**Background**

A small workshop builds teaching robots to order, each for a single customer. This customer, a university gait laboratory, wants an eight-legged walking robot that students can watch, program and repair. It works indoors on dry, level floors at 10 to 30 °C. Volume is one robot a year.

**Goals**

- Walk at 10 mm/s or faster. It must stay standing if its motion is frozen at any moment of the stride.
- Carry 0.2 kg of equipment on top.
- Hold a light tracking marker on a flat seat at least 20 mm across, 240 to 320 mm above the floor, for the overhead cameras.
- Walk for 20 minutes on one charge. The battery comes out for charging without tools.
- Leave joints and wiring in view. Any drive must be replaceable with hand tools, without breaking a bonded joint.

**Constraints**

- Standing footprint: within 500 × 500 mm, leads included.
- Mass: 3 kg at most with battery, without payload.
- The laboratory's control computer must be carried:
  - board 86.4 × 54.6 mm, with 3.2 mm holes
  - holes, from the board's centre: 37.4 mm toward one end at 20.95 mm either side, and 28.6 mm toward the other end at 24.1 mm either side
  - supply 9 to 18 V, 3 W, through a 5.5 × 2.1 mm jack
- A stop command from a phone, or loss of the radio link, must cut power to all drives while the computer stays on.
- If power fails while it stands, it must come down without landing on its battery or wiring.
- The battery must be fused close to the pack, and a fault in one leg must not overload the wiring of the others.
- Purchased parts and materials: aim for 3,000 euros or less per robot. No tooling that only a series would pay for.

## Design

**What the feet must carry**

I allow 2.55 kg for the robot. With the payload it weighs (2.55 + 0.2) × 9.81 = 27 N. To stop safely at any moment, the robot lifts only one foot at a time, so seven feet carry 27 / 7 = 3.9 N on average. The load is uneven; I estimate 5.1 N on the worst side foot, still to be tested.

**Decisions**

1. **Four legs at the corners, four at the sides.** Four parallel legs a side, at the 61 mm pitch that the side legs need, would put the outer swing axes 183 mm apart and need a frame about 200 mm long. I splay the end legs instead. Their axes lie 82 mm from the middle and their feet walk about 189 mm from it, so the support is 378 mm long on a 139 mm frame.

2. **Three joints a leg, knees up.** Swing, lift and knee let a foot move straight back while the body stays level. The hip is 50 mm long, the thigh 98 mm at the sides and 106 mm at the ends, and the shin 101.5 mm to the tip. Two opposite side legs stretched out would span 2 × (39 + 249.5) = 577 mm, over the limit. With the knees up and the shins nearly upright, the robot stands within about 410 × 420 mm over its lead loops.

3. **Smart servos as joints and as body.** Each of the 24 joints is a bought servo with its own gears, bearings, encoder and bus interface. The eight swing servos lie tail inward, in two groups of four, between two 4 mm plates, so their cases are the body's spacers.

4. **Forks on two horns.** A link on one horn would put the leg's whole tilting moment into the output shaft. At a side leg's swing axis that is 5.1 N × 0.115 m = 0.59 N m. Horn faces 47 mm apart turn it into a couple of about 12 N. The same fork serves every joint.

5. **Stronger servos only where needed.** The ratings below are for moving at 12 V. They fall to 0.24 and 0.50 N m at 10.5 V, where the drives are stopped.

| Axis | Needs | Servo gives, moving / stall |
|---|---|---|
| Side lift | 5.1 N × 65 mm = 0.33, less about 0.10 for the leg's own weight = 0.23 N m | 0.27 / 1.4 N m |
| End lift | 0.36 N m, estimated | 0.57 / 2.84 N m |
| Knee | 5.1 N × 28 mm = 0.14 N m | 0.27 / 1.4 N m |
| Swing | little on a level floor; a foot dragged at friction 0.8 takes 5.1 × 0.8 × 0.115 = 0.47 N m | 0.27 / 1.4 N m |

   A dragged foot overloads its swing servo without stalling it, so before release the software needs a torque limit that stops the leg. The standard servo would be overloaded at the end lifts. Strong ones at all eight lifts would give the side legs more reserve, but the cost aim keeps them to four. In return the side feet walk close in, 111 mm from their swing axes at mid-stride, with the knees folded almost to their 130° limit.

6. **Printed links, screws as pins.** One robot a year pays for no moulds, and the links need forks at right angles, keys and lead slots in one piece. I print them in carbon-fibre-filled PLA. M2 screws sit in holes drilled to 2.1 mm in a jig, so they carry torque in shear. At stall, two screws on a standard drive horn take 1.4 / (2 × 0.00835) = 84 N each. The strong horn gets four, at 2.84 / (4 × 0.00835) = 85 N each. On 2.15 mm of cheek that is 85 / (2 × 2.15) = 20 MPa. Whether a warm cheek bears this without creeping isn't shown yet; it needs a stall test.

7. **Battery above the body.** Below the lower frame, 38.3 mm over the floor, a 25 mm pack would hang 13 mm up and the robot would land on it. It goes on top, under a deck on 35 mm posts. Rails lift it 0.75 mm clear of the rear hips' screw heads, so it slides straight out at the back. Without power the robot settles on the hips' screw heads, 34.1 mm up when standing. The servos have no brakes.

8. **One supply branch per leg.** With all servos stalled the current is 20 × 0.6 + 4 × 0.8 = 15.2 A. One chain through all the legs would put that through 3 A plugs. A 45 mm square board splits it into eight branches of at most 2.0 A, each fused at 3 A. A 20 A fuse sits in the pack's plus lead, and another on the board backs it up. The board powers the drives only while the computer holds a run signal; the computer is fed ahead of that switch.

9. **Leads in the open.** From the board a lead runs to the swing servo, over the hip to the lift servo, and through a slot in the thigh to the knee. On the six forward legs the hip lead is held in a T-slot and tied. An upright curl beside the swing servo pays out as the leg turns. The supply leads are tied inside the frame's wall, so a pull on the plug spares the solder joints. Walls up to the deck would hide the supply board's wiring from the sides. Beside the board they therefore drop to 6 mm sills, save 26 mm of the left one that hold the supply leads.

10. **A stock mast.** A folding drone stand with a 130 mm rod and a 33 mm disc puts the marker's seat 278 mm up. It costs less than making one.

**Making**

- Frames, deck and tray: printed flat, with walls, keys and pads upward.
- Hip links: printed on the lower swing cheek, supported under the other three.
- Thighs and foot brackets: printed lying, so the layers run along the thigh and round the bracket's U.
- Foot shafts: turned from 6061-T6 bar and cross-drilled.
- Battery pad: laser-cut from adhesive foam. Supply board: four-layer FR4 with 2 oz copper.
- Bought: servos and horns, computer, battery, mast, rubber foot caps, posts, leads and fasteners.

**Assembly and service**

1. Address and centre the servos, and fit their horns.
2. Set the swing servos between the lower frame's keys and screw each down.
3. Fit pad, strap and posts to the bare upper frame, then close it over the servos.
4. Fit the supply board and tie its leads.
5. Build each leg aside, slide it over its swing horns, screw it on and plug it in.
6. Build the deck with computer and mast, and set it on the posts.
7. On a bench supply, sweep each leg and store the zero positions; then slide in the battery.

To change a swing servo, take out the battery, then take off its leg and the deck; the front four also need the supply board out, with the tie on its red lead cut. The servo then slides outward.

**Check against the brief**

- **Speed 10 mm/s:** 36 mm in seven phases of 0.4 s is 12.9 mm/s; to be tested.
- **Standing when frozen:** seven feet stay down throughout the gait; to be tested.
- **Payload 0.2 kg:** not met yet, and to be tested. The side lifts need 0.23 N m and have 0.24 at the end of the charge, so there is almost no reserve. If they fall short, they must get the strong servo too, with the end legs' four horn screws and 5 mm hip web. Computer and mast fill most of the deck, and the model has no seat for the payload yet. One must be drawn above the computer, clear of the marker, once the customer has given the equipment's size.
- **Marker seat:** met; the tape on the disc is 26 mm square and 278 mm up.
- **20 minutes:** 80 % of 2.2 Ah at an estimated 4.3 A, computer included, gives 25 minutes; to be tested.
- **Battery out without tools:** met; the strap opens at the rear.
- **Open view:** met from the sides; joints and leg leads are in view, and the gap of 35 − 6 = 29 mm between sills and deck shows the wiring along all 45 mm of the supply board on the right, and along 45 − 19 = 26 mm on the left. From above the deck still hides it. Before release the upper frame, with its low walls, must be tested for stiffness and against a pull on the plug.
- **Drive replacement:** met; every servo is held by screws.
- **Footprint 500 × 500 mm:** met, about 410 × 420 mm.
- **Mass 3 kg:** 2.55 kg estimated; to be weighed.
- **10 to 30 °C:** to be tested; PLA softens at about 55 °C, and a hard-worked servo may warm its link toward that. If it does, the links must be printed in a plastic that softens later.
- **Computer:** met; M3 screws pass its 3.2 mm holes at the places given, and a 5.5 × 2.1 mm plug brings 9.9 to 12.6 V, within its 9 to 18 V.
- **Stop:** provided through the run signal; to be tested. The robot has no stop button; by hand it is stopped at the battery plug.
- **Power failure:** it lands on hip screws, with pack and leads higher; to be tested.
- **Fuses:** met, at the pack and for each leg.
- **Cost:** not costed; parts and materials must be priced and added up against the 3,000 euros before release. Printed links, the stock mast and only four strong servos serve it. No piece needs series tooling.

Neighbouring legs can collide. A leg has its full swing only when the others make way, and only the software ensures that. Every servo command, a student's included, therefore passes through one program on the computer, which refuses any move that would drive two legs together anywhere on its way; to be tested before release.

design.py (build123d, millimetres) builds the pieces and their assembly, and ends with product, the parts list, where each made piece names the folder of its shop programs. Its other words: bodies: what moves as one, the first standing still; joins: how the copies of a body hold; joints: a tree, each at 0 in the pose drawn; cables: drawn only; order: each copy with the way it comes from, and how far; show: about six seconds of the product at work; carries: the load of its use; yearly: how many are made in a year; spec: the ratings, loads, sizes and flows of such a product; drives: what moves each axis; tools: tool points with their payload; balances: it walks, flies, swims or balances. Part 1 of 2:

FILE: design.py
"""Eight-legged walking robot: 24 smart servos in printed links, a computer on a raised deck, and a mast."""

import math
from collections import defaultdict
from functools import cache

from build123d import *


# ---- Smart servo: output axis along z, drive side up, tail toward +x
SERVO_LENGTH, SERVO_WIDTH, SERVO_HEIGHT, SERVO_CORNER = 51, 25, 38.3, 3
SERVO_NOSE = SERVO_WIDTH / 2
SERVO_TAIL = SERVO_LENGTH - SERVO_NOSE
SERVO_FACE = SERVO_HEIGHT / 2
TAIL_PATTERN = 25
PATTERN_R = 8.35  # Lynxmotion SES pattern: four holes on a 16.7 circle
PATTERN_DEPTH, TAIL_HOLE = 5, (5, 1.3)
LEDGE_DROP, LEDGE_X, LEDGE_LENGTH, CORNER_STEP = 2.5, 13, 13, 6
CASE_SCREWS = [(x, j * (SERVO_NOSE - SERVO_CORNER)) for x in (SERVO_CORNER - SERVO_NOSE, SERVO_TAIL - SERVO_CORNER) for j in (-1, 1)]
CASE_SCREW_HEAD = (3.4, 1.2)
CASE_SCREW_SEAT = SERVO_FACE - LEDGE_DROP - CASE_SCREW_HEAD[1]
SEAMS, BUTTON_Z = (11, -10.2), -16.5
BAR_Z, BAR_HEIGHT, BAR_WRAP, BAR_WALL = -12, 3.6, 5, 1.5
SOCKET_X, SOCKET_Z, SOCKET_SIZE, SOCKET_DEPTH, SOCKET_PROUD = 6.5, -6.5, (12.4, 4.9), 6, 0.4
PLUG_TONGUE, PLUG_HEAD, PLUG_EARS, PIN_PITCH = (11, 3.7, 5), (11.6, 4.2, 3), (13, 1.8, 3), 2.5
PLUG_FACE = SERVO_NOSE + SOCKET_PROUD + PLUG_HEAD[2]
SPLINE_D, SPLINE_TEETH, SPLINE_TOP, SPLINE_FOOT = 5.8, 24, 21.8, 10
HORN_D, HORN_FACE, HORN_THICK, HORN_HUB = 21, 23.5, 4, 9
IDLER_BOSS_D, IDLER_BOSS_END = 5, 22.6
HORN_SCREW_HEAD = (5.5, 0.8)  # sunk in either horn, level with the boss's end, so that a fork slides over it

# ---- Printed links
LINK_R = 12
FORK_PLAY = 0.15  # a side; the cheeks spring in as their screws are tightened
FORK_IN, FORK_OUT = HORN_FACE + FORK_PLAY, 27.2
CLAMP_IN, CLAMP_OUT = SERVO_FACE + FORK_PLAY, 22.3
ACCESS_D, SCREW_CLEAR, SCREW_BORE = 7, 2.4, 4.4
SCREW_FIT = 2.1  # drilled in a jig, so that the screws of a fork carry its torque as pins
CRADLE_PLAY, CRADLE_HEIGHT = 0.1, 1.2
KEY_PLAY, KEY_WIDTH, KEY_HEIGHT, KEY_LEAD = 0.15, 3.5, 2.2, 1.2
HORN_SEAT, CASE_SEAT = 25.8, 21.1  # under the screws' heads; the tips end inside the horns, clear of the case they turn over
LEAD_IN, WALL, RIB, HIP_RIB, KNEE_RIB, GUSSET = 0.6, 4, 4, 3, 3.5, 4
HIP_LENGTH, HIP_WEB_END, HIP_CHAMFER = 50, 28.5, 3.5
END_HIP_WEB, END_HIP_BLEND = 5, 6  # for the stronger servo's stall torque
TIE_SLOT, TIE_SLOT_Y, TIE_SLOT_Z = (13, 3), 6, 15
KEEPER, KEEPER_MOUTH = (1.8, 7.5), 3
CORE_D, TIE_BAND, TIE_HEAD, TIE_EYE = 1.4, (2.5, 1), (4, 3), (3.2, 2)  # a servo lead's core; the cable ties and their holes
HIP_TIE_Y, HIP_TIE_Z = TIE_SLOT_Y - TIE_SLOT[1] / 2, -10
SIDE_THIGH, END_THIGH = 98, 106
TAIL_WALL, KNEE_WALL = SERVO_TAIL + 1, 25
WAIST, BRACE, FOLD_GAP, SHOULDER_CHAMFERS = 8.5, 3.5, 1, (3, 2)
CABLE_SLOT, CABLE_SLOT_Z = (15, 6), 1  # passes the knee lead with its plug on
KNEE_RANGE, LIFT_RANGE = (20, 130), (-45, 75)  # limits stored in the servos
BRACKET_FLOOR, BRACKET_END, BLOCK_END, BLOCK_SIDE = SERVO_TAIL + 0.5, 44, 60, 20
SHAFT_SEAT, SHAFT_SCREW_SEAT = 48, 42.2
SHAFT_D, SHAFT_LENGTH, SHAFT_COLLAR_D, SHAFT_COLLAR = 10, 48, 13, (35, 38)
SHAFT_STUB_D, SHAFT_TAP, SHAFT_DRILL, SHAFT_CROSS_HOLE, SHAFT_CROSS_D = 9, 8, 11, 28, 2
STUB_GROOVE_D, STUB_GROOVE, CAP_BORE = 7.8, (40, 44), 8.5  # the stretched cap sinks into the groove
CAP_D, CAP_ROUND, SHIN_LENGTH = 14.5, 6, 101.5
M3_CLEAR, M3_CORE, M3_SINK, M3_SUNK, EDGE, PLUG_GRIP = 3.4, 2.5, 6.9, 0.09, 0.5, 0.04

# ---- Body: z is measured from the plane of the lift axes
BODY_HEIGHT = 61.5
END_AXIS, SIDE_AXIS = (13.2, 82), (39, 30.5)
FRAME_THICK, FRAME_HALF, FRAME_CORNER = 4, (26.5, 69.5), 4
FRAME_TOP = SERVO_FACE + FRAME_THICK
BAY_WINDOW = (36, 24)
POST_AT, POST_HEIGHT, POST_FLATS, POST_STUD = (21, 61.5), 35, 5, 6
SIDE_WALL, SIDE_WALL_SPAN, SIDE_SILL = 2.5, (-65, 40), 6
SIDE_WINDOWS = [(-1, -FRAME_HALF[1], -33), (-1, -7, FRAME_HALF[1]), (1, -FRAME_HALF[1], FRAME_HALF[1])]  # side, from, to: where the walls drop to their sills; the left one stands between, for the supply leads
LEAD_D, LEAD_NOTCH, LEAD_Y, LEAD_Z = 4.4, 4.8, (-16, -24), 51
PILLAR_Y, PILLAR_WIDTH, TURN_Z = -3, 10, 49  # the red lead's turn is tied to this pillar of the right wall
TURN_Y, TURN_R, TURN_SAG = 17, 9, 3.5
WALL_X, TURN_PITCH = FRAME_HALF[0] - SIDE_WALL / 2, SIDE_WALL + LEAD_D
DECK_UNDER = FRAME_TOP + POST_HEIGHT
DECK_THICK, DECK_HALF, DECK_Y = 3, (26, 67.5), -3.5
DECK_TOP = DECK_UNDER + DECK_THICK
CLIP_WIDTH, CLIP_THICK, CLIP_HEIGHT, CLIP_HEAD = 15, 3, 27, 5.5
CLIP_ROOT = 5.8
SPACER_D, SPACER_HEIGHT, TRAY_THICK, TRAY_RIM = 8, 2.4, 2, 0.8
TRAY_PAD = 3  # 1 under the solder tails of the computer's jack, USB socket and header
COMPUTER_SIZE, COMPUTER_Y, COMPUTER_CORNERS, PCB = (54.6, 86.4), -18, (12.7, 6.35), 1.6
COMPUTER_HOLES = [(side * x, y) for x, y in ((20.95, -37.4), (24.1, 28.6)) for side in (-1, 1)]  # BeagleBone pattern
COMPUTER_UNDER = DECK_TOP + SPACER_HEIGHT + TRAY_THICK + TRAY_PAD
COMPUTER_TOP = COMPUTER_UNDER + PCB
JACK_AT, JACK_SIZE, JACK_AXIS = (21, 38.7), (9, 14), 6.5
JST_HEIGHT = 4.3
AERIAL_SOCKETS, AERIAL_SOCKET_D, AERIAL_SOCKET_HEIGHT, COAX_D = [(-6.5, 39), (13, 39)], 2, 1.5, 1.1
AERIAL_SIZE, LOOSE_AERIAL = (40, 6, 0.3), Pos(-39, 80.5, 61) * Rot(0, 0, 220) * Rot(0, 17, 0) * Rot(-25, 0, 0)
HUB_SIZE, HUB_Y, HUB_HOLE, HUB_HOLE_D, HUB_BOSS, HUB_CORNER = 45, -36.5, 19, 2.4, 3, 2
HUB_TOP = FRAME_TOP + HUB_BOSS + PCB
HUB_PORT_X, HUB_PORT_Y, HUB_WIRE_HOLE = 15, (-11.25, -3.75, 3.75, 11.25), 3
HUB_MINUS, HUB_PLUS, HUB_SIGNALS, HUB_FEED = (-7.2, 18.5), (0, 18.5), (9.3, 18.5), (4.4, 9.5)
BATTERY_SIZE, BATTERY_FRONT, BALANCE_SIZE = (34, 75, 25), -6.5, (7.5, 12.3, 4)  # the bay takes a pack 2 larger or smaller each way
BULKHEAD, BATTERY_PAD, BATTERY_PAD_SIDE, BATTERY_PAD_CLIP = (24, 3.5), 2, 22, 1.5
RAIL, RAIL_X, RAIL_LEAD = (3.5, 5), 8.75, 2  # high enough for the pack to slide out over the rear hips
GUIDE, GUIDE_GAP, GUIDE_END = (1.6, 19), 37, 36
STRAP_WIDTH, STRAP_THICK, STRAP_SLOT, STRAP_TAB = 12, 1.2, (14, 2.5), 5
BATTERY_UNDER, BATTERY_REAR, BULKHEAD_FACE = FRAME_TOP + RAIL[1], BATTERY_FRONT + BATTERY_SIZE[1], BATTERY_FRONT - BATTERY_PAD
XT90_SIZE, XT90_AT, XT90_ANGLE, XT90_PITCH = (17, 21, 10.4), (-38, 64.5), 50, 11
XT90_DISH_X, XT90_DISH_R, XT90_DISH_DEPTH = -5, 10, 0.7
SLEEVE_D, SLEEVE_LENGTH, SLEEVE_SEAT = 6.4, 17, 2
PACK_LEAD_D, FUSE_AT, FUSE_BODY, FUSE_CAP, FUSE_PITCH = 3.4, (-3, 82.5, 41.5), (11, 15, 9), (11, 13.5, 7), 7

# ---- Mast: a stock folding stand for a drone's GPS receiver, upright and on the middle line; z is measured from the deck
MAST_Y, MAST_SCREW_R = 49, 12.5
BASE_THICK, BASE_HUB_R, BASE_ARM, BASE_SLOT, BASE_SLOT_WIDTH, BASE_FILLET = 2.5, 10, 6.4, (11.6, 16.3), 3.2, 2
MAST_THREAD, MAST_PITCH, SPIGOT_TOP, PIVOT_Z, PIVOT_D, TONGUE = 12, 1, 16.5, 12.5, 2, 4
FERRULE_D, FERRULE_FOOT, FERRULE_TOP, FERRULE_PLAY = 7, 20, 28, 0.1
COLLAR_D, COLLAR_TIP_D, COLLAR_SHOULDER, COLLAR_TOP = 15.5, 9, 16, 32
KNURL_START, KNURL_ROWS, KNURL_AROUND, KNURL_DEPTH = 8, 8, 24, 0.4
ROD_D, ROD_LENGTH, ROD_FOOT, ROD_BORE = 4, 130, 21, 4.1
DISC_D, DISC_THICK, DISC_HUB_D, DISC_HUB, DISC_SOCKET = 33, 2, 8, 6, 5
PAD_SIDE, PAD_CLIP, PAD_THICK = 26, 4, 1

# ---- Stance: heading of each leg from +x, and how far its shin is tucked in from upright
STANCE = {"R1": (-26, 3.5), "R2": (-4.5, 2), "R3": (20, 5.5), "R4": (37.5, 8), "L1": (221.5, 10.5), "L2": (203.5, -0.5), "L3": (194.5, 8.5), "L4": (152, 4)}
END_SWING, SIDE_SWING = (0, 60), (-20, 40)  # limits of the splay, fore or aft of square and away from the body's middle

UP = (Align.CENTER, Align.CENTER, Align.MIN)
DOWN = (Align.CENTER, Align.CENTER, Align.MAX)
CORNERS = [(-1, -1), (1, -1), (-1, 1), (1, 1)]


def sin(degrees):
    return math.sin(math.radians(degrees))


def cos(degrees):
    return math.cos(math.radians(degrees))


def drill_point(d):
    """Height of the cone that a 118 degree drill leaves."""
    return d / 2 * cos(59) / sin(59)


def turned(profile):
    """A half section of (radius, z) corners, to be revolved about z."""
    with BuildSketch(Plane.XZ) as half:
        with BuildLine():
            Polyline(*profile, close=True)
        make_face()
    return half.sketch


def pattern_holes(centre, outward, face, seat):
    """The cutter for one cheek: an access hole and four counterbored screw holes."""
    with BuildPart() as cutter:
        plane = Plane(Vector(centre) + Vector(outward) * face, x_dir=(1, 0, 0), z_dir=outward)
        with BuildSketch(plane):
            Circle(ACCESS_D / 2)
            with PolarLocations(PATTERN_R, 4):
                Circle(SCREW_FIT / 2)
        extrude(amount=-WALL)
        with BuildSketch(plane):
            with PolarLocations(PATTERN_R, 4):
                Circle(SCREW_BORE / 2)
        extrude(amount=seat - face)
    return cutter.part


def cheek(plane, root, axis):
    """A cheek's outline, from its root to a round end about the axis."""
    with BuildSketch(plane) as outline:
        with Locations(((root + axis) / 2, 0)):
            Rectangle(abs(axis - root), 2 * LINK_R)
        with Locations((axis, 0)):
            Circle(LINK_R)
    return outline.sketch


def fork_rib(plane, root, way, depth):
    """The rib across a fork's root, with a gusset at each cheek."""
    half = [(root, FORK_IN), (root + way * (depth + GUSSET), FORK_IN), (root + way * depth, FORK_IN - GUSSET)]
    with BuildSketch(plane) as rib:
        with BuildLine():
            Polyline(*half, *[(x, -y) for x, y in reversed(half)], close=True)
        make_face()
    return rib.sketch


def lead_in(plane, tip, way, gap):
    """The wedge that opens a fork's mouth."""
    half = [(tip - way * 3 * LEAD_IN, gap), (tip + way * 3 * LEAD_IN, gap + 2 * LEAD_IN)]
    with BuildSketch(plane) as wedge:
        with BuildLine():
            Polyline(*half, *[(x, -y) for x, y in reversed(half)], close=True)
        make_face()
    return wedge.sketch


def cradles(plane):
    """A half ring inside each cheek, on the plane's +x side: it stops and centres the horn as the fork slides on"""
    with BuildPart() as rings:
        with BuildSketch(plane.offset(FORK_IN - CRADLE_HEIGHT), plane.offset(-FORK_IN)):
            Circle(LINK_R - CRADLE_PLAY)
            Circle(HORN_D / 2 + CRADLE_PLAY, mode=Mode.SUBTRACT)
            with Locations((LEAD_IN, 0)):
                Rectangle(2 * LINK_R, 2 * LINK_R, align=(Align.MAX, Align.CENTER), mode=Mode.SUBTRACT)
        extrude(amount=CRADLE_HEIGHT)
    return rings.part


def corner_keys(end):
    """Two keys that stand in the lowered corners of a servo's tail, and stop and clock it as it slides in"""
    x, y = SERVO_TAIL - CORNER_STEP + KEY_PLAY, SERVO_NOSE - CORNER_STEP + KEY_PLAY
    with BuildSketch() as keys:
        Polygon((x + KEY_LEAD, y), (end, y), (end, y + KEY_WIDTH), (x, y + KEY_WIDTH), (x, y + KEY_LEAD), align=None)
        mirror(about=Plane.XZ)
    return keys.sketch


def tail_keys(wall):
    """Those keys on both cheeks of a fork that ends at that wall."""
    with BuildPart() as keys:
        with BuildSketch(Plane.XZ.offset(CLAMP_IN - KEY_HEIGHT), Plane.XZ.offset(-CLAMP_IN)):
            add(corner_keys(wall))
        extrude(amount=KEY_HEIGHT)
    return keys.part


# ================================================================ printed pieces
def hip_link(corner):
    """Two forks at right angles on one cross-shaped web: swing axis along z, lift axis along y."""
    web = END_HIP_WEB if corner else WALL
    web_start = HIP_WEB_END - web
    with BuildPart() as link:
        extrude(cheek(Plane.XY, HIP_WEB_END, 0), amount=FORK_OUT, both=True)
        extrude(cheek(Plane.XY, web_start, 0), amount=FORK_IN, both=True, mode=Mode.SUBTRACT)
        extrude(cheek(Plane.XZ, web_start, HIP_LENGTH), amount=FORK_OUT, both=True)
        extrude(cheek(Plane.XZ, HIP_WEB_END, HIP_LENGTH), amount=FORK_IN, both=True, mode=Mode.SUBTRACT)
        if corner:
            fillet([e for e in link.edges().filter_by(Axis.X) if abs(abs(e.center().Y) - LINK_R) + abs(abs(e.center().Z) - LINK_R) < 0.01], END_HIP_BLEND)
            heels = [e for e in link.edges().filter_by(Axis.Y) if abs(e.center().X - HIP_WEB_END) < 0.01 and abs(e.center().Z) > FORK_OUT - 0.01]
            heels += [e for e in link.edges().filter_by(Axis.Z) if abs(e.center().X - web_start) < 0.01 and abs(e.center().Y) > FORK_OUT - 0.01]
            chamfer(heels, HIP_CHAMFER)
        extrude(fork_rib(Plane.XY, HIP_WEB_END, 1, HIP_RIB), amount=RIB / 2, both=True)
        extrude(fork_rib(Plane.XZ, web_start, -1, HIP_RIB), amount=RIB / 2, both=True)
        # A T-slot through the rib keeps the hip lead on the web, away from the turning servo
        with BuildSketch():
            with Locations((HIP_WEB_END, 0)):
                Rectangle(*KEEPER, align=(Align.MIN, Align.CENTER))
                Rectangle(2 * HIP_RIB, KEEPER_MOUTH, align=(Align.MIN, Align.CENTER))
        extrude(amount=RIB, both=True, mode=Mode.SUBTRACT)
        add(cradles(Plane.XY))
        add(cradles(Plane((HIP_LENGTH, 0, 0), x_dir=(-1, 0, 0), z_dir=(0, 1, 0))))
        if corner:
            with BuildSketch(Plane.YZ.offset(web_start)):
                with GridLocations(2 * TIE_SLOT_Y, 2 * TIE_SLOT_Z, 2, 2):
                    Rectangle(TIE_SLOT[1], TIE_SLOT[0])
        else:  # eyes for the hip lead's tie
            with BuildSketch(Plane.YZ.offset(web_start)):
                with Locations((0, HIP_TIE_Z)), GridLocations(2 * HIP_TIE_Y + TIE_EYE[1], 0, 2, 1):
                    Rectangle(TIE_EYE[1], TIE_EYE[0])
        extrude(amount=web, mode=Mode.SUBTRACT)
        extrude(lead_in(Plane.XZ, -LINK_R, -1, FORK_IN), amount=LINK_R, both=True, mode=Mode.SUBTRACT)
        extrude(lead_in(Plane.XY, HIP_LENGTH + LINK_R, 1, FORK_IN), amount=LINK_R, both=True, mode=Mode.SUBTRACT)
        for side in (-1, 1):
            add(pattern_holes((0, 0, 0), (0, 0, side), FORK_OUT, HORN_SEAT), mode=Mode.SUBTRACT)
            add(pattern_holes((HIP_LENGTH, 0, 0), (0, side, 0), FORK_OUT, HORN_SEAT), mode=Mode.SUBTRACT)
    return link.part


@cache
def make_side_hip_link():
    return hip_link(corner=False)


@cache
def make_end_hip_link():
    return hip_link(corner=True)


def thigh(length, corner):
    """Lift axis at the origin, knee axis at x = length: a narrow fork on the servo's tail, a braced waist, a wide fork."""
    bay_start, bay_end = TAIL_WALL + WALL, length - KNEE_WALL
    bay, root = bay_end - bay_start, bay_end + WALL
    with BuildPart() as link:
        extrude(cheek(Plane.XZ, bay_end, TAIL_PATTERN), amount=CLAMP_OUT, both=True)
        extrude(cheek(Plane.XZ, TAIL_WALL, TAIL_PATTERN), amount=CLAMP_IN, both=True, mode=Mode.SUBTRACT)
        with BuildSketch() as windows:
            with Locations((bay_start + bay / 2, 0)):
                Rectangle(bay, 2 * CLAMP_IN)
                for side in (-1, 1):
                    Rectangle(2 * bay, BRACE, rotation=side * math.degrees(math.atan2(2 * CLAMP_IN - 2, bay)), mode=Mode.SUBTRACT)
            fillet(windows.vertices(), 0.5)
        extrude(amount=LINK_R, both=True, mode=Mode.SUBTRACT)
        with BuildSketch(Plane.XZ):
            with BuildLine():
                Polyline((bay_start, LINK_R), (bay_start + bay / 4, WAIST), (bay_end - bay / 5, WAIST), (bay_end, LINK_R), close=True)
            make_face()
            mirror(about=Plane.XZ)
        extrude(amount=CLAMP_OUT, both=True, mode=Mode.SUBTRACT)
        extrude(cheek(Plane.XZ, bay_end, length), amount=FORK_OUT, both=True)
        extrude(cheek(Plane.XZ, root, length), amount=FORK_IN, both=True, mode=Mode.SUBTRACT)
        if corner:
            for x, y, size in zip((bay_end, root), (FORK_OUT, FORK_IN), SHOULDER_CHAMFERS):
                chamfer([e for e in link.edges().filter_by(Axis.Z) if abs(e.center().X - x) + abs(abs(e.center().Y) - y) < 0.01], size)
        extrude(fork_rib(Plane.XY, root, 1, KNEE_RIB), amount=RIB / 2, both=True)
        with BuildSketch(Plane.YZ.offset(bay_start + 1)):
            with Locations((0, CABLE_SLOT_Z)):
                RectangleRounded(*CABLE_SLOT, 1.5)
        extrude(amount=length - bay_start, mode=Mode.SUBTRACT)
        # Bevel under the knee wall, for the fully folded shin
        with Locations(Pos(length, 0, 0) * Rot(0, KNEE_RANGE[1], 0) * Pos(TAIL_PATTERN, 0, 0)):
            Box(SERVO_LENGTH, 2 * (CLAMP_OUT + FOLD_GAP), SERVO_WIDTH + 2 * FOLD_GAP, mode=Mode.SUBTRACT)
        add(tail_keys(TAIL_WALL))
        add(cradles(Plane((length, 0, 0), x_dir=(-1, 0, 0), z_dir=(0, 1, 0))))
        extrude(lead_in(Plane.XY, TAIL_PATTERN - LINK_R, -1, CLAMP_IN), amount=LINK_R, both=True, mode=Mode.SUBTRACT)
        extrude(lead_in(Plane.XY, length + LINK_R, 1, FORK_IN), amount=LINK_R, both=True, mode=Mode.SUBTRACT)
        for side in (-1, 1):
            add(pattern_holes((TAIL_PATTERN, 0, 0), (0, side, 0), CLAMP_OUT, CASE_SEAT), mode=Mode.SUBTRACT)
            add(pattern_holes((length, 0, 0), (0, side, 0), FORK_OUT, HORN_SEAT), mode=Mode.SUBTRACT)
    return link.part


@cache
def make_side_thigh():
    return thigh(SIDE_THIGH, corner=False)


@cache
def make_end_thigh():
    return thigh(END_THIGH, corner=True)


@cache
def make_foot_bracket():
    """Knee axis at the origin, foot toward +x: a U on the servo's tail, with a block for the shaft."""
    with BuildPart() as bracket:
        extrude(cheek(Plane.XZ, BRACKET_END, TAIL_PATTERN), amount=CLAMP_OUT, both=True)
        extrude(cheek(Plane.XZ, BRACKET_FLOOR, TAIL_PATTERN), amount=CLAMP_IN, both=True, mode=Mode.SUBTRACT)
        add(tail_keys(BRACKET_FLOOR))
        with BuildSketch(Plane.YZ.offset(BRACKET_END)):
            Rectangle(BLOCK_SIDE, 2 * LINK_R)
        extrude(amount=BLOCK_END - BRACKET_END)
        with Locations(Plane.YZ.offset(BLOCK_END)):
            CounterSinkHole(SHAFT_D / 2 + 0.1, SHAFT_D / 2 + LEAD_IN, BLOCK_END - SHAFT_SEAT, 90)
        with Locations(Plane((BRACKET_FLOOR, 0, 0), z_dir=(-1, 0, 0))):
            CounterBoreHole(M3_CLEAR / 2, 3.1, SHAFT_SCREW_SEAT - BRACKET_FLOOR, SHAFT_SEAT - BRACKET_FLOOR)
        extrude(lead_in(Plane.XY, TAIL_PATTERN - LINK_R, -1, CLAMP_IN), amount=LINK_R, both=True, mode=Mode.SUBTRACT)
        for side in (-1, 1):
            add(pattern_holes((TAIL_PATTERN, 0, 0), (0, side, 0), CLAMP_OUT, CASE_SEAT), mode=Mode.SUBTRACT)
    return bracket.part


END_SERVOS = [Pos(i * END_AXIS[0], j * END_AXIS[1]) * Rot(0, 0, -90 * j) for i, j in CORNERS]
SIDE_SERVOS = [Pos(i * SIDE_AXIS[0], j * SIDE_AXIS[1]) * Rot(0, 0, 90 + 90 * i) for i, j in CORNERS]
END_TAILS = [(i * END_AXIS[0], j * (END_AXIS[1] - TAIL_PATTERN)) for i, j in CORNERS]
SIDE_TAILS = [(i * (SIDE_AXIS[0] - TAIL_PATTERN), j * SIDE_AXIS[1]) for i, j in CORNERS]
FRAME_SCREWS = [(x, y + k * PATTERN_R) for x, y in END_TAILS + SIDE_TAILS for k in (-1, 1)]
POSTS = [(i * POST_AT[0], DECK_Y + j * POST_AT[1]) for i, j in CORNERS]
HUB_SCREWS = [(i * HUB_HOLE, HUB_Y + j * HUB_HOLE) for i, j in CORNERS]
MAST_SCREWS = [(MAST_SCREW_R * cos(angle), MAST_Y + MAST_SCREW_R * sin(angle)) for angle in (45, 135, 225)]


@cache
def make_lower_frame():
    """The plate under the eight swing servos, its inner face at z = 0"""
    with BuildPart() as frame:
        with BuildSketch():
            RectangleRounded(2 * FRAME_HALF[0], 2 * FRAME_HALF[1], FRAME_CORNER)
            RectangleRounded(*BAY_WINDOW, FRAME_CORNER, mode=Mode.SUBTRACT)
        extrude(amount=-FRAME_THICK)
        with BuildSketch():
            with Locations(*END_SERVOS, *SIDE_SERVOS):
                add(corner_keys(SIDE_AXIS[0]))
        extrude(amount=KEY_HEIGHT)
        chamfer(frame.edges().group_by(Axis.Z)[-1], EDGE)
        with Locations(*[Pos(x, y, -FRAME_THICK) * Rot(180, 0, 0) for x, y in FRAME_SCREWS]):
            CounterBoreHole(SCREW_CLEAR / 2, SCREW_BORE / 2, FRAME_TOP - CASE_SEAT)
    return frame.part


@cache
def make_upper_frame():
    """The plate over the swing servos, its inner face at z = 0, with the walls of the battery bay."""
    wall_height = POST_HEIGHT - 0.4
    with BuildPart() as frame:
        with BuildSketch():
            RectangleRounded(2 * FRAME_HALF[0], 2 * FRAME_HALF[1], FRAME_CORNER)
        extrude(amount=FRAME_THICK)
        with BuildSketch(Plane.XY.offset(FRAME_THICK)):
            with Locations((0, sum(SIDE_WALL_SPAN) / 2)), GridLocations(2 * WALL_X, 0, 2, 1):
                Rectangle(SIDE_WALL, SIDE_WALL_SPAN[1] - SIDE_WALL_SPAN[0])
        extrude(amount=wall_height)
        for side, start, end in SIDE_WINDOWS:
            with BuildSketch(Plane.YZ.offset(side * WALL_X)):
                with Locations((start, FRAME_THICK + SIDE_SILL)):
                    RectangleRounded(end - start, 2 * POST_HEIGHT, FRAME_CORNER, align=Align.MIN)
            extrude(amount=SIDE_WALL, both=True, mode=Mode.SUBTRACT)
        # Notches into which the supply leads are laid; the deck closes them
        with BuildSketch(Plane.YZ.offset(-WALL_X)):
            with Locations(*[(y, LEAD_Z - SERVO_FACE - LEAD_NOTCH / 2) for y in LEAD_Y]):
                SlotOverall(POST_HEIGHT, LEAD_NOTCH, rotation=90, align=(Align.MIN, Align.CENTER))
        extrude(amount=SIDE_WALL, both=True, mode=Mode.SUBTRACT)
        # A pillar on the right sill, with an eye for the tie that holds the red lead's turn clear of deck and pack
        with BuildSketch(Plane.YZ.offset(WALL_X)):
            with Locations((PILLAR_Y, FRAME_THICK)):
                Rectangle(PILLAR_WIDTH, TURN_Z + LEAD_D / 2 - FRAME_TOP, align=(Align.CENTER, Align.MIN))
            with Locations((PILLAR_Y, TURN_Z - LEAD_D / 2 - SERVO_FACE)):
                Rectangle(*TIE_EYE, align=(Align.CENTER, Align.MAX), mode=Mode.SUBTRACT)
        extrude(amount=SIDE_WALL / 2, both=True)
        # The pack slides on two rails, between guides that keep the leg leads off it, up to a bulkhead that carries its strap
        with BuildSketch(Plane.YZ.offset(RAIL_X), Plane.YZ.offset(-RAIL_X)):
            with Locations((BULKHEAD_FACE, FRAME_THICK)):
                rail = Rectangle(FRAME_HALF[1] - BULKHEAD_FACE, RAIL[1], align=Align.MIN)
            chamfer(rail.vertices().group_by(Axis.X)[-1].sort_by(Axis.Y)[-1], RAIL_LEAD)
        extrude(amount=RAIL[0] / 2, both=True)
        with BuildSketch(Plane.XY.offset(FRAME_THICK)):
            with Locations((0, (BULKHEAD_FACE + GUIDE_END) / 2)), GridLocations(GUIDE_GAP + GUIDE[0], 0, 2, 1):
                SlotOverall(GUIDE_END - BULKHEAD_FACE, GUIDE[0], rotation=90)
        extrude(amount=GUIDE[1])
        with BuildSketch(Plane.XZ.offset(-BULKHEAD_FACE)):
            with Locations((0, FRAME_THICK)):
                Rectangle(BULKHEAD[0], wall_height, align=(Align.CENTER, Align.MIN))
            with Locations((0, FRAME_THICK + RAIL[1] + BATTERY_SIZE[2] / 2)), GridLocations(0, BATTERY_SIZE[2] + STRAP_SLOT[1], 1, 2):
                Rectangle(*STRAP_SLOT, mode=Mode.SUBTRACT)
        extrude(amount=BULKHEAD[1])
        # Bosses for the bus board
        with Locations(*[(x, y, FRAME_THICK) for x, y in HUB_SCREWS]):
            Cylinder(3, HUB_BOSS, align=UP)
        with Locations(*[(x, y, FRAME_THICK + HUB_BOSS) for x, y in HUB_SCREWS]):
            Hole(0.85, 6)
        with Locations(*[(x, y, FRAME_THICK) for x, y in FRAME_SCREWS]):
            CounterBoreHole(SCREW_CLEAR / 2, SCREW_BORE / 2, FRAME_TOP - CASE_SEAT, FRAME_THICK)
        with Locations(*[Pos(x, y, 0) * Rot(180, 0, 0) for x, y in POSTS]):
            CounterSinkHole(M3_CLEAR / 2, M3_SINK / 2, FRAME_THICK, 90)
    return frame.part


@cache
def make_deck():
    """The raised plate, underside at z = 0, with spacers for the computer and the clip at its front."""
    spacers = [(x, COMPUTER_Y + y) for x, y in COMPUTER_HOLES]
    front, top = DECK_Y - DECK_HALF[1], DECK_THICK + CLIP_HEIGHT
    with BuildPart() as deck:
        with BuildSketch():
            with Locations((0, DECK_Y)):
                RectangleRounded(2 * DECK_HALF[0], 2 * DECK_HALF[1], 1)
        extrude(amount=DECK_THICK)
        with Locations(*spacers):
            Cylinder(SPACER_D / 2, DECK_THICK + SPACER_HEIGHT, align=UP)
        with BuildSketch(Plane.YZ):
            with BuildLine():
                Polyline((front, DECK_THICK), (front + CLIP_ROOT, DECK_THICK), (front + CLIP_THICK, top - CLIP_HEAD),
                         (front + CLIP_HEAD, top - CLIP_THICK), (front + CLIP_HEAD, top), (front, top), close=True)
            make_face()
        extrude(amount=CLIP_WIDTH / 2, both=True)
        with Locations((0, front + CLIP_HEAD, top)):
            Cylinder(2, 2 * CLIP_HEAD, mode=Mode.SUBTRACT)
        with Locations(*POSTS):
            Hole(M3_CLEAR / 2)
        with Locations(*[Pos(x, y, 0) * Rot(180, 0, 0) for x, y in spacers + MAST_SCREWS]):
            CounterSinkHole(M3_CLEAR / 2, M3_SINK / 2, DECK_THICK + SPACER_HEIGHT, 90)  # flush over the battery and the leads
    return deck.part


def computer_outline(rim):
    with BuildSketch() as outline:
        Rectangle(COMPUTER_SIZE[0] + 2 * rim, COMPUTER_SIZE[1] + 2 * rim)
        fillet(outline.vertices().group_by(Axis.Y)[0], COMPUTER_CORNERS[0] + rim)
        fillet(outline.vertices().group_by(Axis.Y)[-1], COMPUTER_CORNERS[1] + rim)
    return outline.sketch


@cache
def make_computer_tray():
    with BuildPart() as tray:
        extrude(computer_outline(TRAY_RIM), amount=TRAY_THICK)
        with Locations(*COMPUTER_HOLES):
            Cylinder(3.2, TRAY_THICK + TRAY_PAD, align=UP)
            Hole(M3_CLEAR / 2)
    return tray.part


# ================================================================ turned and cut pieces
@cache
def make_foot_shaft():
    """From its seated end at z = 0 to the stub inside the cap."""
    r, collar, stub, neck = SHAFT_D / 2, SHAFT_COLLAR_D / 2, SHAFT_STUB_D / 2, STUB_GROOVE_D / 2
    with BuildPart() as shaft:
        revolve(turned([(1.5, 0), (r - EDGE, 0), (r, EDGE), (r, SHAFT_COLLAR[0]), (collar - EDGE, SHAFT_COLLAR[0]), (collar, SHAFT_COLLAR[0] + EDGE),
                        (collar, SHAFT_COLLAR[1]), (stub, SHAFT_COLLAR[1]), (stub, STUB_GROOVE[0]), (neck, STUB_GROOVE[0]), (neck, STUB_GROOVE[1]),
                        (stub, STUB_GROOVE[1]), (stub, SHAFT_LENGTH - 1), (stub - 1, SHAFT_LENGTH), (0, SHAFT_LENGTH),
                        (0, SHAFT_DRILL + drill_point(M3_CORE)), (M3_CORE / 2, SHAFT_DRILL), (M3_CORE / 2, SHAFT_TAP), (1.5, SHAFT_TAP)]), Axis.Z)
        with Locations(Plane.YZ * Pos(0, SHAFT_CROSS_HOLE)):
            Hole(SHAFT_CROSS_D / 2)
    return shaft.part


@cache
def make_battery_pad():
    """On the bulkhead; the strap draws the pack against it"""
    with BuildPart() as pad:
        with BuildSketch() as outline:
            Rectangle(BATTERY_PAD_SIDE, BATTERY_PAD_SIDE)
            chamfer(outline.vertices(), BATTERY_PAD_CLIP)
        extrude(amount=BATTERY_PAD)
    return pad.part


@cache
def make_bus_board():
    """Fuses, low-voltage cut-off, level shifter and one bus port for each leg"""
    with BuildPart() as board:
        with BuildSketch():
            RectangleRounded(HUB_SIZE, HUB_SIZE, HUB_CORNER)
            with GridLocations(2 * HUB_HOLE, 2 * HUB_HOLE, 2, 2):
                Circle(HUB_HOLE_D / 2, mode=Mode.SUBTRACT)
            with Locations(HUB_MINUS, HUB_PLUS):
                Circle(HUB_WIRE_HOLE / 2, mode=Mode.SUBTRACT)
        extrude(amount=PCB)
    return board.part


# ================================================================ bought: servo
def servo_outline(inset=0):
    with BuildSketch() as outline:
        with Locations((SERVO_LENGTH / 2 - SERVO_NOSE, 0)):
            RectangleRounded(SERVO_LENGTH - 2 * inset, SERVO_WIDTH - 2 * inset, SERVO_CORNER - inset)
    return outline.sketch


def flank(side):
    """The mouth of a bus socket, z pointing out of the case."""
    return Pos(SOCKET_X, side * SERVO_NOSE, SOCKET_Z) * Rot(-90 * side, 0, 0)


@cache
def make_servo_light_bar():
    with BuildPart() as bar:
        with BuildSketch(Plane.XY.offset(BAR_Z)):
            add(servo_outline())
            add(servo_outline(BAR_WALL), mode=Mode.SUBTRACT)
            with Locations((BAR_WRAP - SERVO_NOSE, 0)):
                Rectangle(SERVO_LENGTH, SERVO_LENGTH, align=(Align.MIN, Align.CENTER), mode=Mode.SUBTRACT)
        extrude(amount=BAR_HEIGHT / 2, both=True)
    return bar.part


def servo_case(finned):
    corners = [(x, j * SERVO_NOSE) for x in (-SERVO_NOSE, SERVO_TAIL) for j in (-1, 1)]
    rim_holes = [(x, j * (SERVO_NOSE - 3)) for x in (LEDGE_X - 3, LEDGE_X + 3) for j in (-1, 1)]
    with BuildPart() as case:
        extrude(servo_outline(), amount=SERVO_FACE, both=True)
        for cover in (Plane.XY.offset(SERVO_FACE), Plane((0, 0, -SERVO_FACE), x_dir=(1, 0, 0), z_dir=(0, 0, -1))):
            with BuildSketch(cover):
                with Locations(*corners):
                    RectangleRounded(2 * CORNER_STEP, 2 * CORNER_STEP, 1.5)
                with Locations((LEDGE_X, -SERVO_NOSE), (LEDGE_X, SERVO_NOSE)):
                    RectangleRounded(LEDGE_LENGTH, 2 * CORNER_STEP, 1.5)
            extrude(amount=-LEDGE_DROP, mode=Mode.SUBTRACT)
            with Locations(cover):
                with Locations(*rim_holes):
                    Hole(1, LEDGE_DROP + 2)
                with Locations((TAIL_PATTERN, 0)):
                    Hole(TAIL_HOLE[0] / 2, TAIL_HOLE[1])
                    with PolarLocations(PATTERN_R, 4):
                        Hole(1, PATTERN_DEPTH)
        with Locations(*[Pos(x, y, LEDGE_DROP - SERVO_FACE) * Rot(180, 0, 0) for x, y in CASE_SCREWS]):
            CounterBoreHole(1, CASE_SCREW_HEAD[0] / 2 + 0.1, CASE_SCREW_HEAD[1])
        for z in SEAMS:
            with BuildSketch(Plane.XY.offset(z)):
                add(servo_outline())
                add(servo_outline(0.3), mode=Mode.SUBTRACT)
            extrude(amount=0.3, mode=Mode.SUBTRACT)
        if finned:
            with BuildSketch(*[Plane.XY.offset(2 * k - 3.5) for k in range(6)]):
                add(servo_outline())
                add(servo_outline(1.2), mode=Mode.SUBTRACT)
                Rectangle(30, 30, mode=Mode.SUBTRACT)
            extrude(amount=1, mode=Mode.SUBTRACT)
        add(make_servo_light_bar(), mode=Mode.SUBTRACT)
        with Locations(flank(-1), flank(1)):
            Box(*SOCKET_SIZE, SOCKET_DEPTH, align=DOWN, mode=Mode.SUBTRACT)
        with Locations(Plane.YZ.offset(-SERVO_NOSE) * Pos(0, BUTTON_Z)):
            Cylinder(1.5, 1, align=UP, mode=Mode.SUBTRACT)
            Cylinder(1.1, 1, align=UP)
        with Locations((0, 0, SERVO_FACE)):
            Hole(SPLINE_D / 2 + 0.13, SERVO_FACE - SPLINE_FOOT + 0.05)
        with Locations((0, 0, -SERVO_FACE)):
            Cylinder(IDLER_BOSS_D / 2, IDLER_BOSS_END - SERVO_FACE, align=DOWN)
        with Locations((0, 0, -IDLER_BOSS_END)):
            Cylinder(1.5, 7.5, align=UP, mode=Mode.SUBTRACT)
    return case.part


@cache
def make_servo_case():
    return servo_case(False)


@cache
def make_strong_servo_case():
    return servo_case(True)


def spline(z):
    with BuildSketch(Plane.XY.offset(z)) as teeth:
        step = 180 / SPLINE_TEETH
        Polygon(*[((SPLINE_D / 2 - 0.25 * (k % 2)) * cos(k * step), (SPLINE_D / 2 - 0.25 * (k % 2)) * sin(k * step)) for k in range(2 * SPLINE_TEETH)], align=None)
    return teeth.sketch


@cache
def make_servo_output():
    with BuildPart() as shaft:
        with Locations((0, 0, SPLINE_FOOT)):
            Cylinder(SPLINE_D / 2 + 0.1, SERVO_FACE + 0.25 - SPLINE_FOOT, align=UP)
        extrude(spline(SERVO_FACE), amount=SPLINE_TOP - SERVO_FACE)
        with Locations((0, 0, SPLINE_TOP)):
            Hole(1.5, 7)
    return shaft.part


@cache
def make_servo_socket():
    with BuildPart() as socket:
        with Locations((0, 0, SOCKET_PROUD)):
            Box(*SOCKET_SIZE, SOCKET_DEPTH + SOCKET_PROUD, align=DOWN)
            Box(*PLUG_TONGUE, align=DOWN, mode=Mode.SUBTRACT)
    return socket.part


@cache
def make_servo_plug():
    with BuildPart() as plug:
        with Locations((0, 0, SOCKET_PROUD)):
            Box(PLUG_TONGUE[0], PLUG_TONGUE[1] + PLUG_GRIP, PLUG_TONGUE[2], align=DOWN)
            Box(*PLUG_HEAD, align=UP)
            Box(*PLUG_EARS, align=UP)
        with Locations((0, 0, SOCKET_PROUD + PLUG_HEAD[2])), GridLocations(PIN_PITCH, 0, 4, 1):
            Box(1.7, 2.2, 1, align=DOWN, mode=Mode.SUBTRACT)
    return plug.part


def horn_blank():
    with BuildPart() as horn:
        with Locations((0, 0, HORN_FACE)):
            Cylinder(HORN_D / 2, HORN_THICK, align=DOWN)
            chamfer(horn.edges().sort_by(Axis.Z)[-1], 0.3)
            Cylinder(HORN_HUB / 2, HORN_FACE - SERVO_FACE - 0.25, align=DOWN)
            with PolarLocations(PATTERN_R, 4):
                Hole(1, HORN_THICK)
    return horn.part


@cache
def make_drive_horn():
    with BuildPart() as horn:
        add(horn_blank())
        extrude(spline(SERVO_FACE), amount=SPLINE_TOP - SERVO_FACE, mode=Mode.SUBTRACT)
        with Locations((0, 0, HORN_FACE)):
            CounterBoreHole(1.6, 3, HORN_FACE - IDLER_BOSS_END)
    return horn.part


@cache
def make_idler_horn():
    with BuildPart() as horn:
        add(horn_blank())
        with Locations((0, 0, HORN_FACE)):
            CounterBoreHole(IDLER_BOSS_D / 2 + 0.04, 3.2, HORN_FACE - IDLER_BOSS_END + 0.1, 5)
    return horn.part


# ================================================================ bought: computer, supply, fittings
def block(length, width, height, hollow=0):
    """A part that stands on the board; hollow is the wall of an open socket."""
    with BuildPart() as part:
        Box(length, width, height, align=UP)
        if hollow:
            with Locations((0, 0, height)):
                Box(length - 2 * hollow, width - 2 * hollow, height - 1.5, align=DOWN, mode=Mode.SUBTRACT)
    return part.part


@cache
def make_computer_board():
    with BuildPart() as board:
        extrude(computer_outline(0), amount=PCB)
        with Locations(*COMPUTER_HOLES):
            Hole(1.6)
    return board.part


@cache
def make_usb_socket():
    with BuildPart() as socket:
        Box(13.2, 14, 7, align=UP)
        with Locations((0, 2, 3.5)):
            Box(12.4, 10, 5.2, mode=Mode.SUBTRACT)
        with Locations((0, 1.5, 4.6)):
            Box(11, 9, 1.8)
        # Two tapered spring tongues are lanced from the shell, and the four pins run down its open back
        with BuildSketch(Plane.XY.offset(7)):
            with Locations((0, 2.3)), GridLocations(6, 0, 2, 1):
                Trapezoid(4, 6.4, 80)
                with Locations((0, -0.3)):
                    Trapezoid(3, 5.8, 80, mode=Mode.SUBTRACT)
        extrude(amount=-1, mode=Mode.SUBTRACT)
        with BuildSketch(Plane.XZ.offset(7)):
            Rectangle(12.4, 6.6, align=(Align.CENTER, Align.MIN))
            with Locations((-3.5, 0), (-1, 0), (1, 0), (3.5, 0)):
                Rectangle(0.6, 6.6, align=(Align.CENTER, Align.MIN), mode=Mode.SUBTRACT)
        extrude(amount=-1, mode=Mode.SUBTRACT)
    return socket.part


@cache
def make_power_jack():
    with BuildPart() as jack:
        Box(*JACK_SIZE, JACK_AXIS, align=UP)
        with Locations(Pos(0, 0, JACK_AXIS) * Rot(-90, 0, 0)):
            Cylinder(4.2, JACK_SIZE[1])
            with Locations((0, 0, JACK_SIZE[1] / 2)):
                Box(JACK_SIZE[0], 9, 3.5, align=DOWN)
                Hole(2.75 - PLUG_GRIP / 2, 9.5)  # 5.5 x 2.1 barrel
        with BuildSketch(Plane.XZ.offset(JACK_SIZE[1] / 2)):  # the centre pin's riveted tag
            Rectangle(2.4, JACK_AXIS, align=(Align.CENTER, Align.MIN))
            with Locations((0, JACK_AXIS)):
                Circle(2)
                Circle(0.8, mode=Mode.SUBTRACT)
        extrude(amount=0.4)
    return jack.part


@cache
def make_servo_header():
    with BuildPart() as header:
        Box(20.3, 7.6, 2.5, align=UP)
        with Locations((0, 0, 1)), GridLocations(0, 2.54, 1, 3):
            Box(18.4, 0.64 - PLUG_GRIP, 2, align=UP, mode=Mode.SUBTRACT)
    return header.part


@cache
def make_header_pins():
    """One row of eight pins on its carrier strip."""
    with BuildPart() as pins:
        Box(18.4, 0.64, 1.5, align=UP)
        with GridLocations(2.54, 0, 8, 1):
            Box(0.64, 0.64, 7.5, align=UP)
    return pins.part


@cache
def make_capacitor():
    with BuildPart() as can:
        Cylinder(3.15, 6.5, align=UP)
        fillet(can.edges().sort_by(Axis.Z)[-1], 0.5)
        Box(6.6, 6.6, 1.2, align=UP)
    return can.part


@cache
def make_chip():
    """With a row of legs along each side."""
    with BuildPart() as chip:
        Box(5.6, 7.8, 1.3, align=UP)
        with GridLocations(0, 0.9, 1, 8):
            Box(7.6, 0.4, 0.6, align=UP)
    return chip.part


@cache
def make_button():
    with BuildPart() as button:
        Box(5.6, 3.4, 1.5, align=UP)
        Box(2.8, 1.8, 2.3, align=UP)
        Box(7, 1, 0.3, align=UP)
    return button.part


@cache
def make_aerial_socket():
    with BuildPart() as socket:
        Box(2.6, 2.6, 0.4, align=UP)
        Cylinder(AERIAL_SOCKET_D / 2, AERIAL_SOCKET_HEIGHT, align=UP)  # U.FL
    return socket.part


@cache
def make_aerial_lead():
    """The stiff coaxial lead that carries the left film aerial, with its U.FL cap; in the body's frame."""
    cap = Vector(AERIAL_SOCKETS[0][0], COMPUTER_Y + AERIAL_SOCKETS[0][1], COMPUTER_TOP + 0.5)
    tip = (LOOSE_AERIAL * Pos(2, 0, AERIAL_SIZE[2] + 1.1)).position
    with BuildPart() as lead:
        with BuildLine() as path:
            FilletPolyline(cap + (0, 0, 1.7), (-22, 43.5, 74), tip, radius=40)
        with BuildSketch(Plane(path.line @ 0, z_dir=path.line % 0)):
            Circle(COAX_D / 2)
        sweep()
        with Locations(LOOSE_AERIAL * Pos(2, 0, AERIAL_SIZE[2])):
            Box(4, 3, 2.2, align=UP)
        with Locations(cap):
            Cylinder(1.5, 2.5, align=UP)
            Cylinder((AERIAL_SOCKET_D - PLUG_GRIP) / 2, AERIAL_SOCKET_HEIGHT - 0.5, align=UP, mode=Mode.SUBTRACT)
    return lead.part


@cache
def make_barrel_plug():
    """Along +y from the jack's mouth."""
    with BuildPart() as plug:
        with Locations(Rot(-90, 0, 0)):
            Cylinder(2.75, 9.5, align=DOWN)
            Cylinder(4.2, 3, align=UP)
        with BuildSketch(Plane.XZ.offset(-3)):
            RectangleRounded(9, 9, 2)
        with BuildSketch(Plane.XZ.offset(-12)):
            RectangleRounded(13.5, 12, 1)
        loft()
        with BuildSketch(Plane.XZ.offset(-12)):
            RectangleRounded(13.5, 12, 1)
        extrude(amount=-8)
        with Locations(*[(side * 6.75, y, 0) for side in (-1, 1) for y in (13.5, 15.5, 17.5)]):
            Cylinder(0.5, 12, mode=Mode.SUBTRACT)
        # Grip ribs across the taper, and the seam behind it
        with Locations(*[(0, y, side * (4 + y / 6)) for side in (-1, 1) for y in (4.5, 6, 7.5, 9, 10.5, 12)]):
            Box(14, 0.6, 0.7, mode=Mode.SUBTRACT)
    return plug.part


@cache
def make_plug_terminal():
    with BuildPart() as terminal:
        with Locations((0, 23, 1.5)):
            Box(10, 6, 12)
        with Locations((0, 23, 7.5)), GridLocations(5, 0, 2, 1):
            Hole(1.6, 2)
        with Locations(Pos(0, 26, 0) * Rot(-90, 0, 0)), GridLocations(5, 0, 2, 1):
            Hole(1.3, 2)
    return terminal.part

@cache
def make_battery():
    with BuildPart() as pack:
        Box(*BATTERY_SIZE, align=(Align.CENTER, Align.MIN, Align.MIN))
        fillet(pack.edges().filter_by(Axis.Y), 2)
    return pack.part


@cache
def make_battery_strap():
    """Lengthwise round bulkhead and pack, from the pack's rear face at y = 0. Bonded to the bulkhead's front, it laps at the open rear, and ends in a tab"""
    length, height = BATTERY_SIZE[1] + BATTERY_PAD + BULKHEAD[1], BATTERY_SIZE[2]
    with BuildPart() as strap:
        with BuildSketch(Plane.YZ):
            with Locations((-length / 2, height / 2)):
                RectangleRounded(length + 2 * STRAP_THICK, height + 2 * STRAP_THICK, STRAP_THICK)
                Rectangle(length, height, mode=Mode.SUBTRACT)
            with Locations((STRAP_THICK, STRAP_TAB)):
                Rectangle(STRAP_THICK, height - STRAP_TAB, align=Align.MIN)
                Rectangle(STRAP_TAB, STRAP_THICK, align=Align.MIN)
        extrude(amount=STRAP_WIDTH / 2, both=True)
    return strap.part


def lead_tie(pitch):
    """Cinched round two runs of supply lead that lie so far apart."""
    width, thick = TIE_BAND
    with BuildPart() as tie:
        with BuildSketch(Plane.YZ):
            SlotCenterToCenter(pitch, LEAD_D + 2 * thick)
            with Locations((0, LEAD_D / 2)):
                Rectangle(*TIE_HEAD, align=(Align.CENTER, Align.MIN))
            SlotCenterToCenter(pitch, LEAD_D, mode=Mode.SUBTRACT)
        extrude(amount=width)
    return tie.part


@cache
def make_cable_tie():
    """Round both supply leads inside the wall, so that a pull on the plug spares their solder joints"""
    return lead_tie(LEAD_Y[0] - LEAD_Y[1])


@cache
def make_turn_tie():
    """Through the pillar's eye and round both runs of the red lead's turn"""
    return lead_tie(TURN_PITCH)


def hip_tie(web):
    """Through the hip's web and round its inner rib; it presses the hip lead onto the web"""
    width, thick = TIE_BAND
    half = [(HIP_WEB_END + CORE_D, 2 * CORE_D), (HIP_WEB_END, HIP_TIE_Y), (HIP_WEB_END - web, HIP_TIE_Y), (HIP_WEB_END - web - HIP_RIB, RIB / 2)]
    with BuildSketch() as bundle:
        Polygon(*half, *[(x, -y) for x, y in reversed(half)], align=None)
    with BuildPart() as tie:
        with BuildSketch():
            add(bundle.sketch)
            offset(amount=thick)
            with Locations((HIP_WEB_END + CORE_D, 0)):
                Rectangle(TIE_HEAD[1], TIE_HEAD[0], align=(Align.MIN, Align.CENTER))
            add(bundle.sketch, mode=Mode.SUBTRACT)
        extrude(amount=width / 2, both=True)
    return tie.part


@cache
def make_side_hip_tie():
    return hip_tie(WALL)


@cache
def make_end_hip_tie():
    return hip_tie(END_HIP_WEB)


@cache
def make_fuse_holder():
    """In the pack's plus lead; both its leads leave at x = 0, and its cap pulls off the fuse toward +x"""
    with BuildPart() as holder:
        with BuildSketch(Plane.YZ):
            RectangleRounded(*FUSE_BODY[1:], 2)
        extrude(amount=FUSE_BODY[0])
        with BuildSketch(Plane.YZ.offset(FUSE_BODY[0])):
            RectangleRounded(*FUSE_CAP[1:], 1.5)
        extrude(amount=FUSE_CAP[0])
        chamfer(holder.edges().group_by(Axis.X)[-1], EDGE)
    return holder.part


def xt90_half(male):
    """From the mating face at x = 0 back to the leads at -x."""
    length, width, height = XT90_SIZE
    with BuildPart() as plug:
        with BuildSketch(Plane.YZ) as section:
            Rectangle(width, height)
            chamfer(section.vertices().group_by(Axis.X)[-1 if male else 0], 3)
        extrude(amount=-length)
        with Locations(Plane.YZ), GridLocations(XT90_PITCH, 0, 2, 1):
            if male:
                Cylinder(2.25, 9, align=UP)
            else:
                Hole(2.25 - PLUG_GRIP / 2, 9.5)
        with Locations(Plane.YZ.offset(-length)), GridLocations(XT90_PITCH, 0, 2, 1):
            Cylinder(SLEEVE_D / 2, SLEEVE_SEAT, align=UP, mode=Mode.SUBTRACT)
        with Locations(*[(x, 0, side * height / 2) for x in (-14, -12, -10) for side in (-1, 1)]):
            Box(0.8, 13, 0.8, mode=Mode.SUBTRACT)
        # A hollow for the thumb in either face, and a scallop between the leads
        with Locations(*[(XT90_DISH_X, 0, side * (height / 2 + XT90_DISH_R - XT90_DISH_DEPTH)) for side in (-1, 1)]):
            Cylinder(XT90_DISH_R, width, rotation=(90, 0, 0), mode=Mode.SUBTRACT)
        with Locations((-length, 0, 0)):
            Cylinder(1.5, height, mode=Mode.SUBTRACT)
    return plug.part


@cache
def make_supply_plug():
    return xt90_half(True)


@cache
def make_battery_plug():
    return xt90_half(False)


@cache
def make_lead_sleeve():
    """Heat-shrink over a solder cup of the supply plug, whose rear face is at z = 0."""
    wide, narrow, step = SLEEVE_D / 2, LEAD_D / 2 + 0.4, SLEEVE_LENGTH / 3
    with BuildPart() as sleeve:
        revolve(turned([(LEAD_D / 2, -SLEEVE_SEAT), (wide, -SLEEVE_SEAT), (wide, step), (narrow, step + 2), (narrow, SLEEVE_LENGTH), (LEAD_D / 2, SLEEVE_LENGTH)]), Axis.Z)
    return sleeve.part


@cache
def make_foot_cap():
    length = SHIN_LENGTH - SHAFT_SEAT - SHAFT_COLLAR[1]
    with BuildPart() as cap:
        Cylinder(CAP_D / 2, length, align=UP)
        fillet(cap.edges().sort_by(Axis.Z)[-1], CAP_ROUND)
        Cylinder(CAP_BORE / 2, SHAFT_LENGTH - SHAFT_COLLAR[1], align=UP, mode=Mode.SUBTRACT)
    return cap.part


@cache
def make_deck_post():
    with BuildPart() as post:
        with BuildSketch():
            RegularPolygon(POST_FLATS / 2, 6, major_radius=False, rotation=30)
        extrude(amount=POST_HEIGHT)
        Cylinder(1.5, POST_HEIGHT + POST_STUD, align=UP)
        Cylinder(1.5, 8, align=UP, mode=Mode.SUBTRACT)
    return post.part


# ================================================================ bought: mast
@cache
def make_mast_base():
    """Four slotted arms, and a threaded post that is slit for the ferrule's tongue."""
    with BuildPart() as base:
        with BuildSketch() as outline:
            Circle(BASE_HUB_R)
            for angle in (45, -45):
                SlotCenterToCenter(2 * BASE_SLOT[1], BASE_ARM, rotation=angle)
            fillet([v for v in outline.vertices() if abs(math.hypot(v.X, v.Y) - BASE_HUB_R) < 0.01 and min(abs(v.X), abs(v.Y)) > 1], BASE_FILLET)
            with PolarLocations(sum(BASE_SLOT) / 2, 4, 45):
                SlotCenterToCenter(BASE_SLOT[1] - BASE_SLOT[0], BASE_SLOT_WIDTH, mode=Mode.SUBTRACT)
        extrude(amount=BASE_THICK)
        Cylinder(MAST_THREAD / 2, SPIGOT_TOP, align=UP)
        with Locations((0, 0, PIVOT_Z - FERRULE_D / 2)):
            Box(TONGUE + FERRULE_PLAY, MAST_THREAD, SPIGOT_TOP, align=UP, mode=Mode.SUBTRACT)
        with Locations(Plane.YZ * Pos(0, PIVOT_Z)):
            Hole(PIVOT_D / 2)
    return base.part


@cache
def make_mast_ferrule():
    """The rod's foot, which folds about the pin once the collar is screwed off the post"""
    with BuildPart() as ferrule:
        with Locations((0, 0, FERRULE_FOOT)):
            Cylinder(FERRULE_D / 2, FERRULE_TOP - FERRULE_FOOT, align=UP)
        with BuildSketch(Plane.YZ):
            with Locations((0, PIVOT_Z)):
                Rectangle(TONGUE + 1, FERRULE_FOOT - PIVOT_Z, align=(Align.CENTER, Align.MIN))
                Circle((TONGUE + 1) / 2)
                Circle((PIVOT_D + FERRULE_PLAY) / 2, mode=Mode.SUBTRACT)
        extrude(amount=TONGUE / 2, both=True)
        with Locations((0, 0, FERRULE_TOP)):
            Hole(ROD_BORE / 2, FERRULE_TOP - ROD_FOOT)
    return ferrule.part


@cache
def make_mast_pin():
    with BuildPart() as pin:
        Cylinder(PIVOT_D / 2, MAST_THREAD - 2, rotation=(0, 90, 0))
    return pin.part


@cache
def make_mast_collar():
    """A knurled cone nut, screwed down over post and ferrule."""
    r, bore = COLLAR_D / 2, (FERRULE_D + FERRULE_PLAY) / 2
    with BuildPart() as pit:
        with BuildSketch(Plane.YZ.offset(r)):
            RegularPolygon(2 * KNURL_DEPTH, 4)
        with BuildSketch(Plane.YZ.offset(r - KNURL_DEPTH)):
            RegularPolygon(KNURL_DEPTH / 2, 4)
        loft()
    with BuildPart() as collar:
        revolve(turned([(MAST_THREAD / 2, BASE_THICK), (r - 1, BASE_THICK), (r, BASE_THICK + 1), (r, COLLAR_SHOULDER), (COLLAR_TIP_D / 2, COLLAR_TOP - EDGE),
                        (COLLAR_TIP_D / 2 - EDGE, COLLAR_TOP), (ROD_BORE / 2, COLLAR_TOP), (ROD_BORE / 2, FERRULE_TOP + EDGE), (bore, FERRULE_TOP + EDGE),
                        (bore, FERRULE_FOOT), (MAST_THREAD / 2, SPIGOT_TOP + EDGE)]), Axis.Z)
        with Locations(*[Rot(0, 0, 360 * (k + row / 2 + 0.25) / KNURL_AROUND) * Pos(0, 0, KNURL_START + row) for row in range(KNURL_ROWS) for k in range(KNURL_AROUND)]):
            add(pit.part, mode=Mode.SUBTRACT)
    return collar.part


@cache
def make_mast_rod():
    with BuildPart() as rod:
        Cylinder(ROD_D / 2, ROD_LENGTH, align=UP)
    return rod.part


@cache
def make_mast_disc():
    """The mouth of its socket is at z = 0."""
    r, hub, top = DISC_D / 2, DISC_HUB_D / 2, DISC_HUB + DISC_THICK
    with BuildPart() as disc:
        revolve(turned([(ROD_BORE / 2, 0), (hub - EDGE, 0), (hub, EDGE), (hub, DISC_HUB), (r - EDGE, DISC_HUB), (r, DISC_HUB + EDGE), (r, top - EDGE), (r - EDGE, top),
                        (0, top), (0, DISC_SOCKET), (ROD_BORE / 2, DISC_SOCKET)]), Axis.Z)
    return disc.part


@cache
def make_mast_pad():
    with BuildPart() as pad:
        with BuildSketch() as outline:
            Rectangle(PAD_SIDE, PAD_SIDE)
            chamfer(outline.vertices(), PAD_CLIP)
        extrude(amount=PAD_THICK)
    return pad.part


# ================================================================ bought: fasteners
@cache
def make_screw(d, length, head_d, head_height, socket=0):
    """Pan, button or cap head; a cross recess, or a hexagon socket of that size."""
    with BuildPart() as screw:
        Cylinder(head_d / 2, head_height, align=UP)
        fillet(screw.edges().sort_by(Axis.Z)[-1], 0.3 if head_height >= d else 0.55 * head_height)
        Cylinder(d / 2, length, align=DOWN)
        with BuildSketch(Plane.XY.offset(head_height)):
            if socket:
                RegularPolygon(socket / 2, 6, major_radius=False)
            else:
                Rectangle(d, d / 4)
                Rectangle(d / 4, d)
        extrude(amount=-0.55 * head_height, mode=Mode.SUBTRACT)
    return screw.part


def make_case_screw():
    """Holds a servo's covers on: its head shows in one, its tip in the other."""
    return make_screw(2, CASE_SCREW_SEAT + SERVO_FACE - LEDGE_DROP, *CASE_SCREW_HEAD)


@cache
def make_sunk_screw(length):
    """Countersunk, M3."""
    with BuildPart() as screw:
        revolve(turned([(0, 0), (3.36, 0), (1.5, -1.86), (1.5, -length), (0, -length)]), Axis.Z)
        with BuildSketch():
            RegularPolygon(1, 6, major_radius=False)
        extrude(amount=-1.3, mode=Mode.SUBTRACT)
    return screw.part


@cache
def make_nut(locking=False):
    with BuildPart() as nut:
        with BuildSketch():
            RegularPolygon(2.75, 6, major_radius=False)
        extrude(amount=2.4)
        if locking:
            Cylinder(2.6, 4, align=UP)
            fillet(nut.edges().sort_by(Axis.Z)[-1], 0.4)
        Hole(1.5)
    return nut.part


# ================================================================ where every copy stands, and in which order it goes in
places, bodies, sockets, joins, joints, drives, order = defaultdict(list), {"body": []}, {}, [], [], [], []
BODY, FLIP = Pos(0, 0, BODY_HEIGHT), Rot(180, 0, 0)
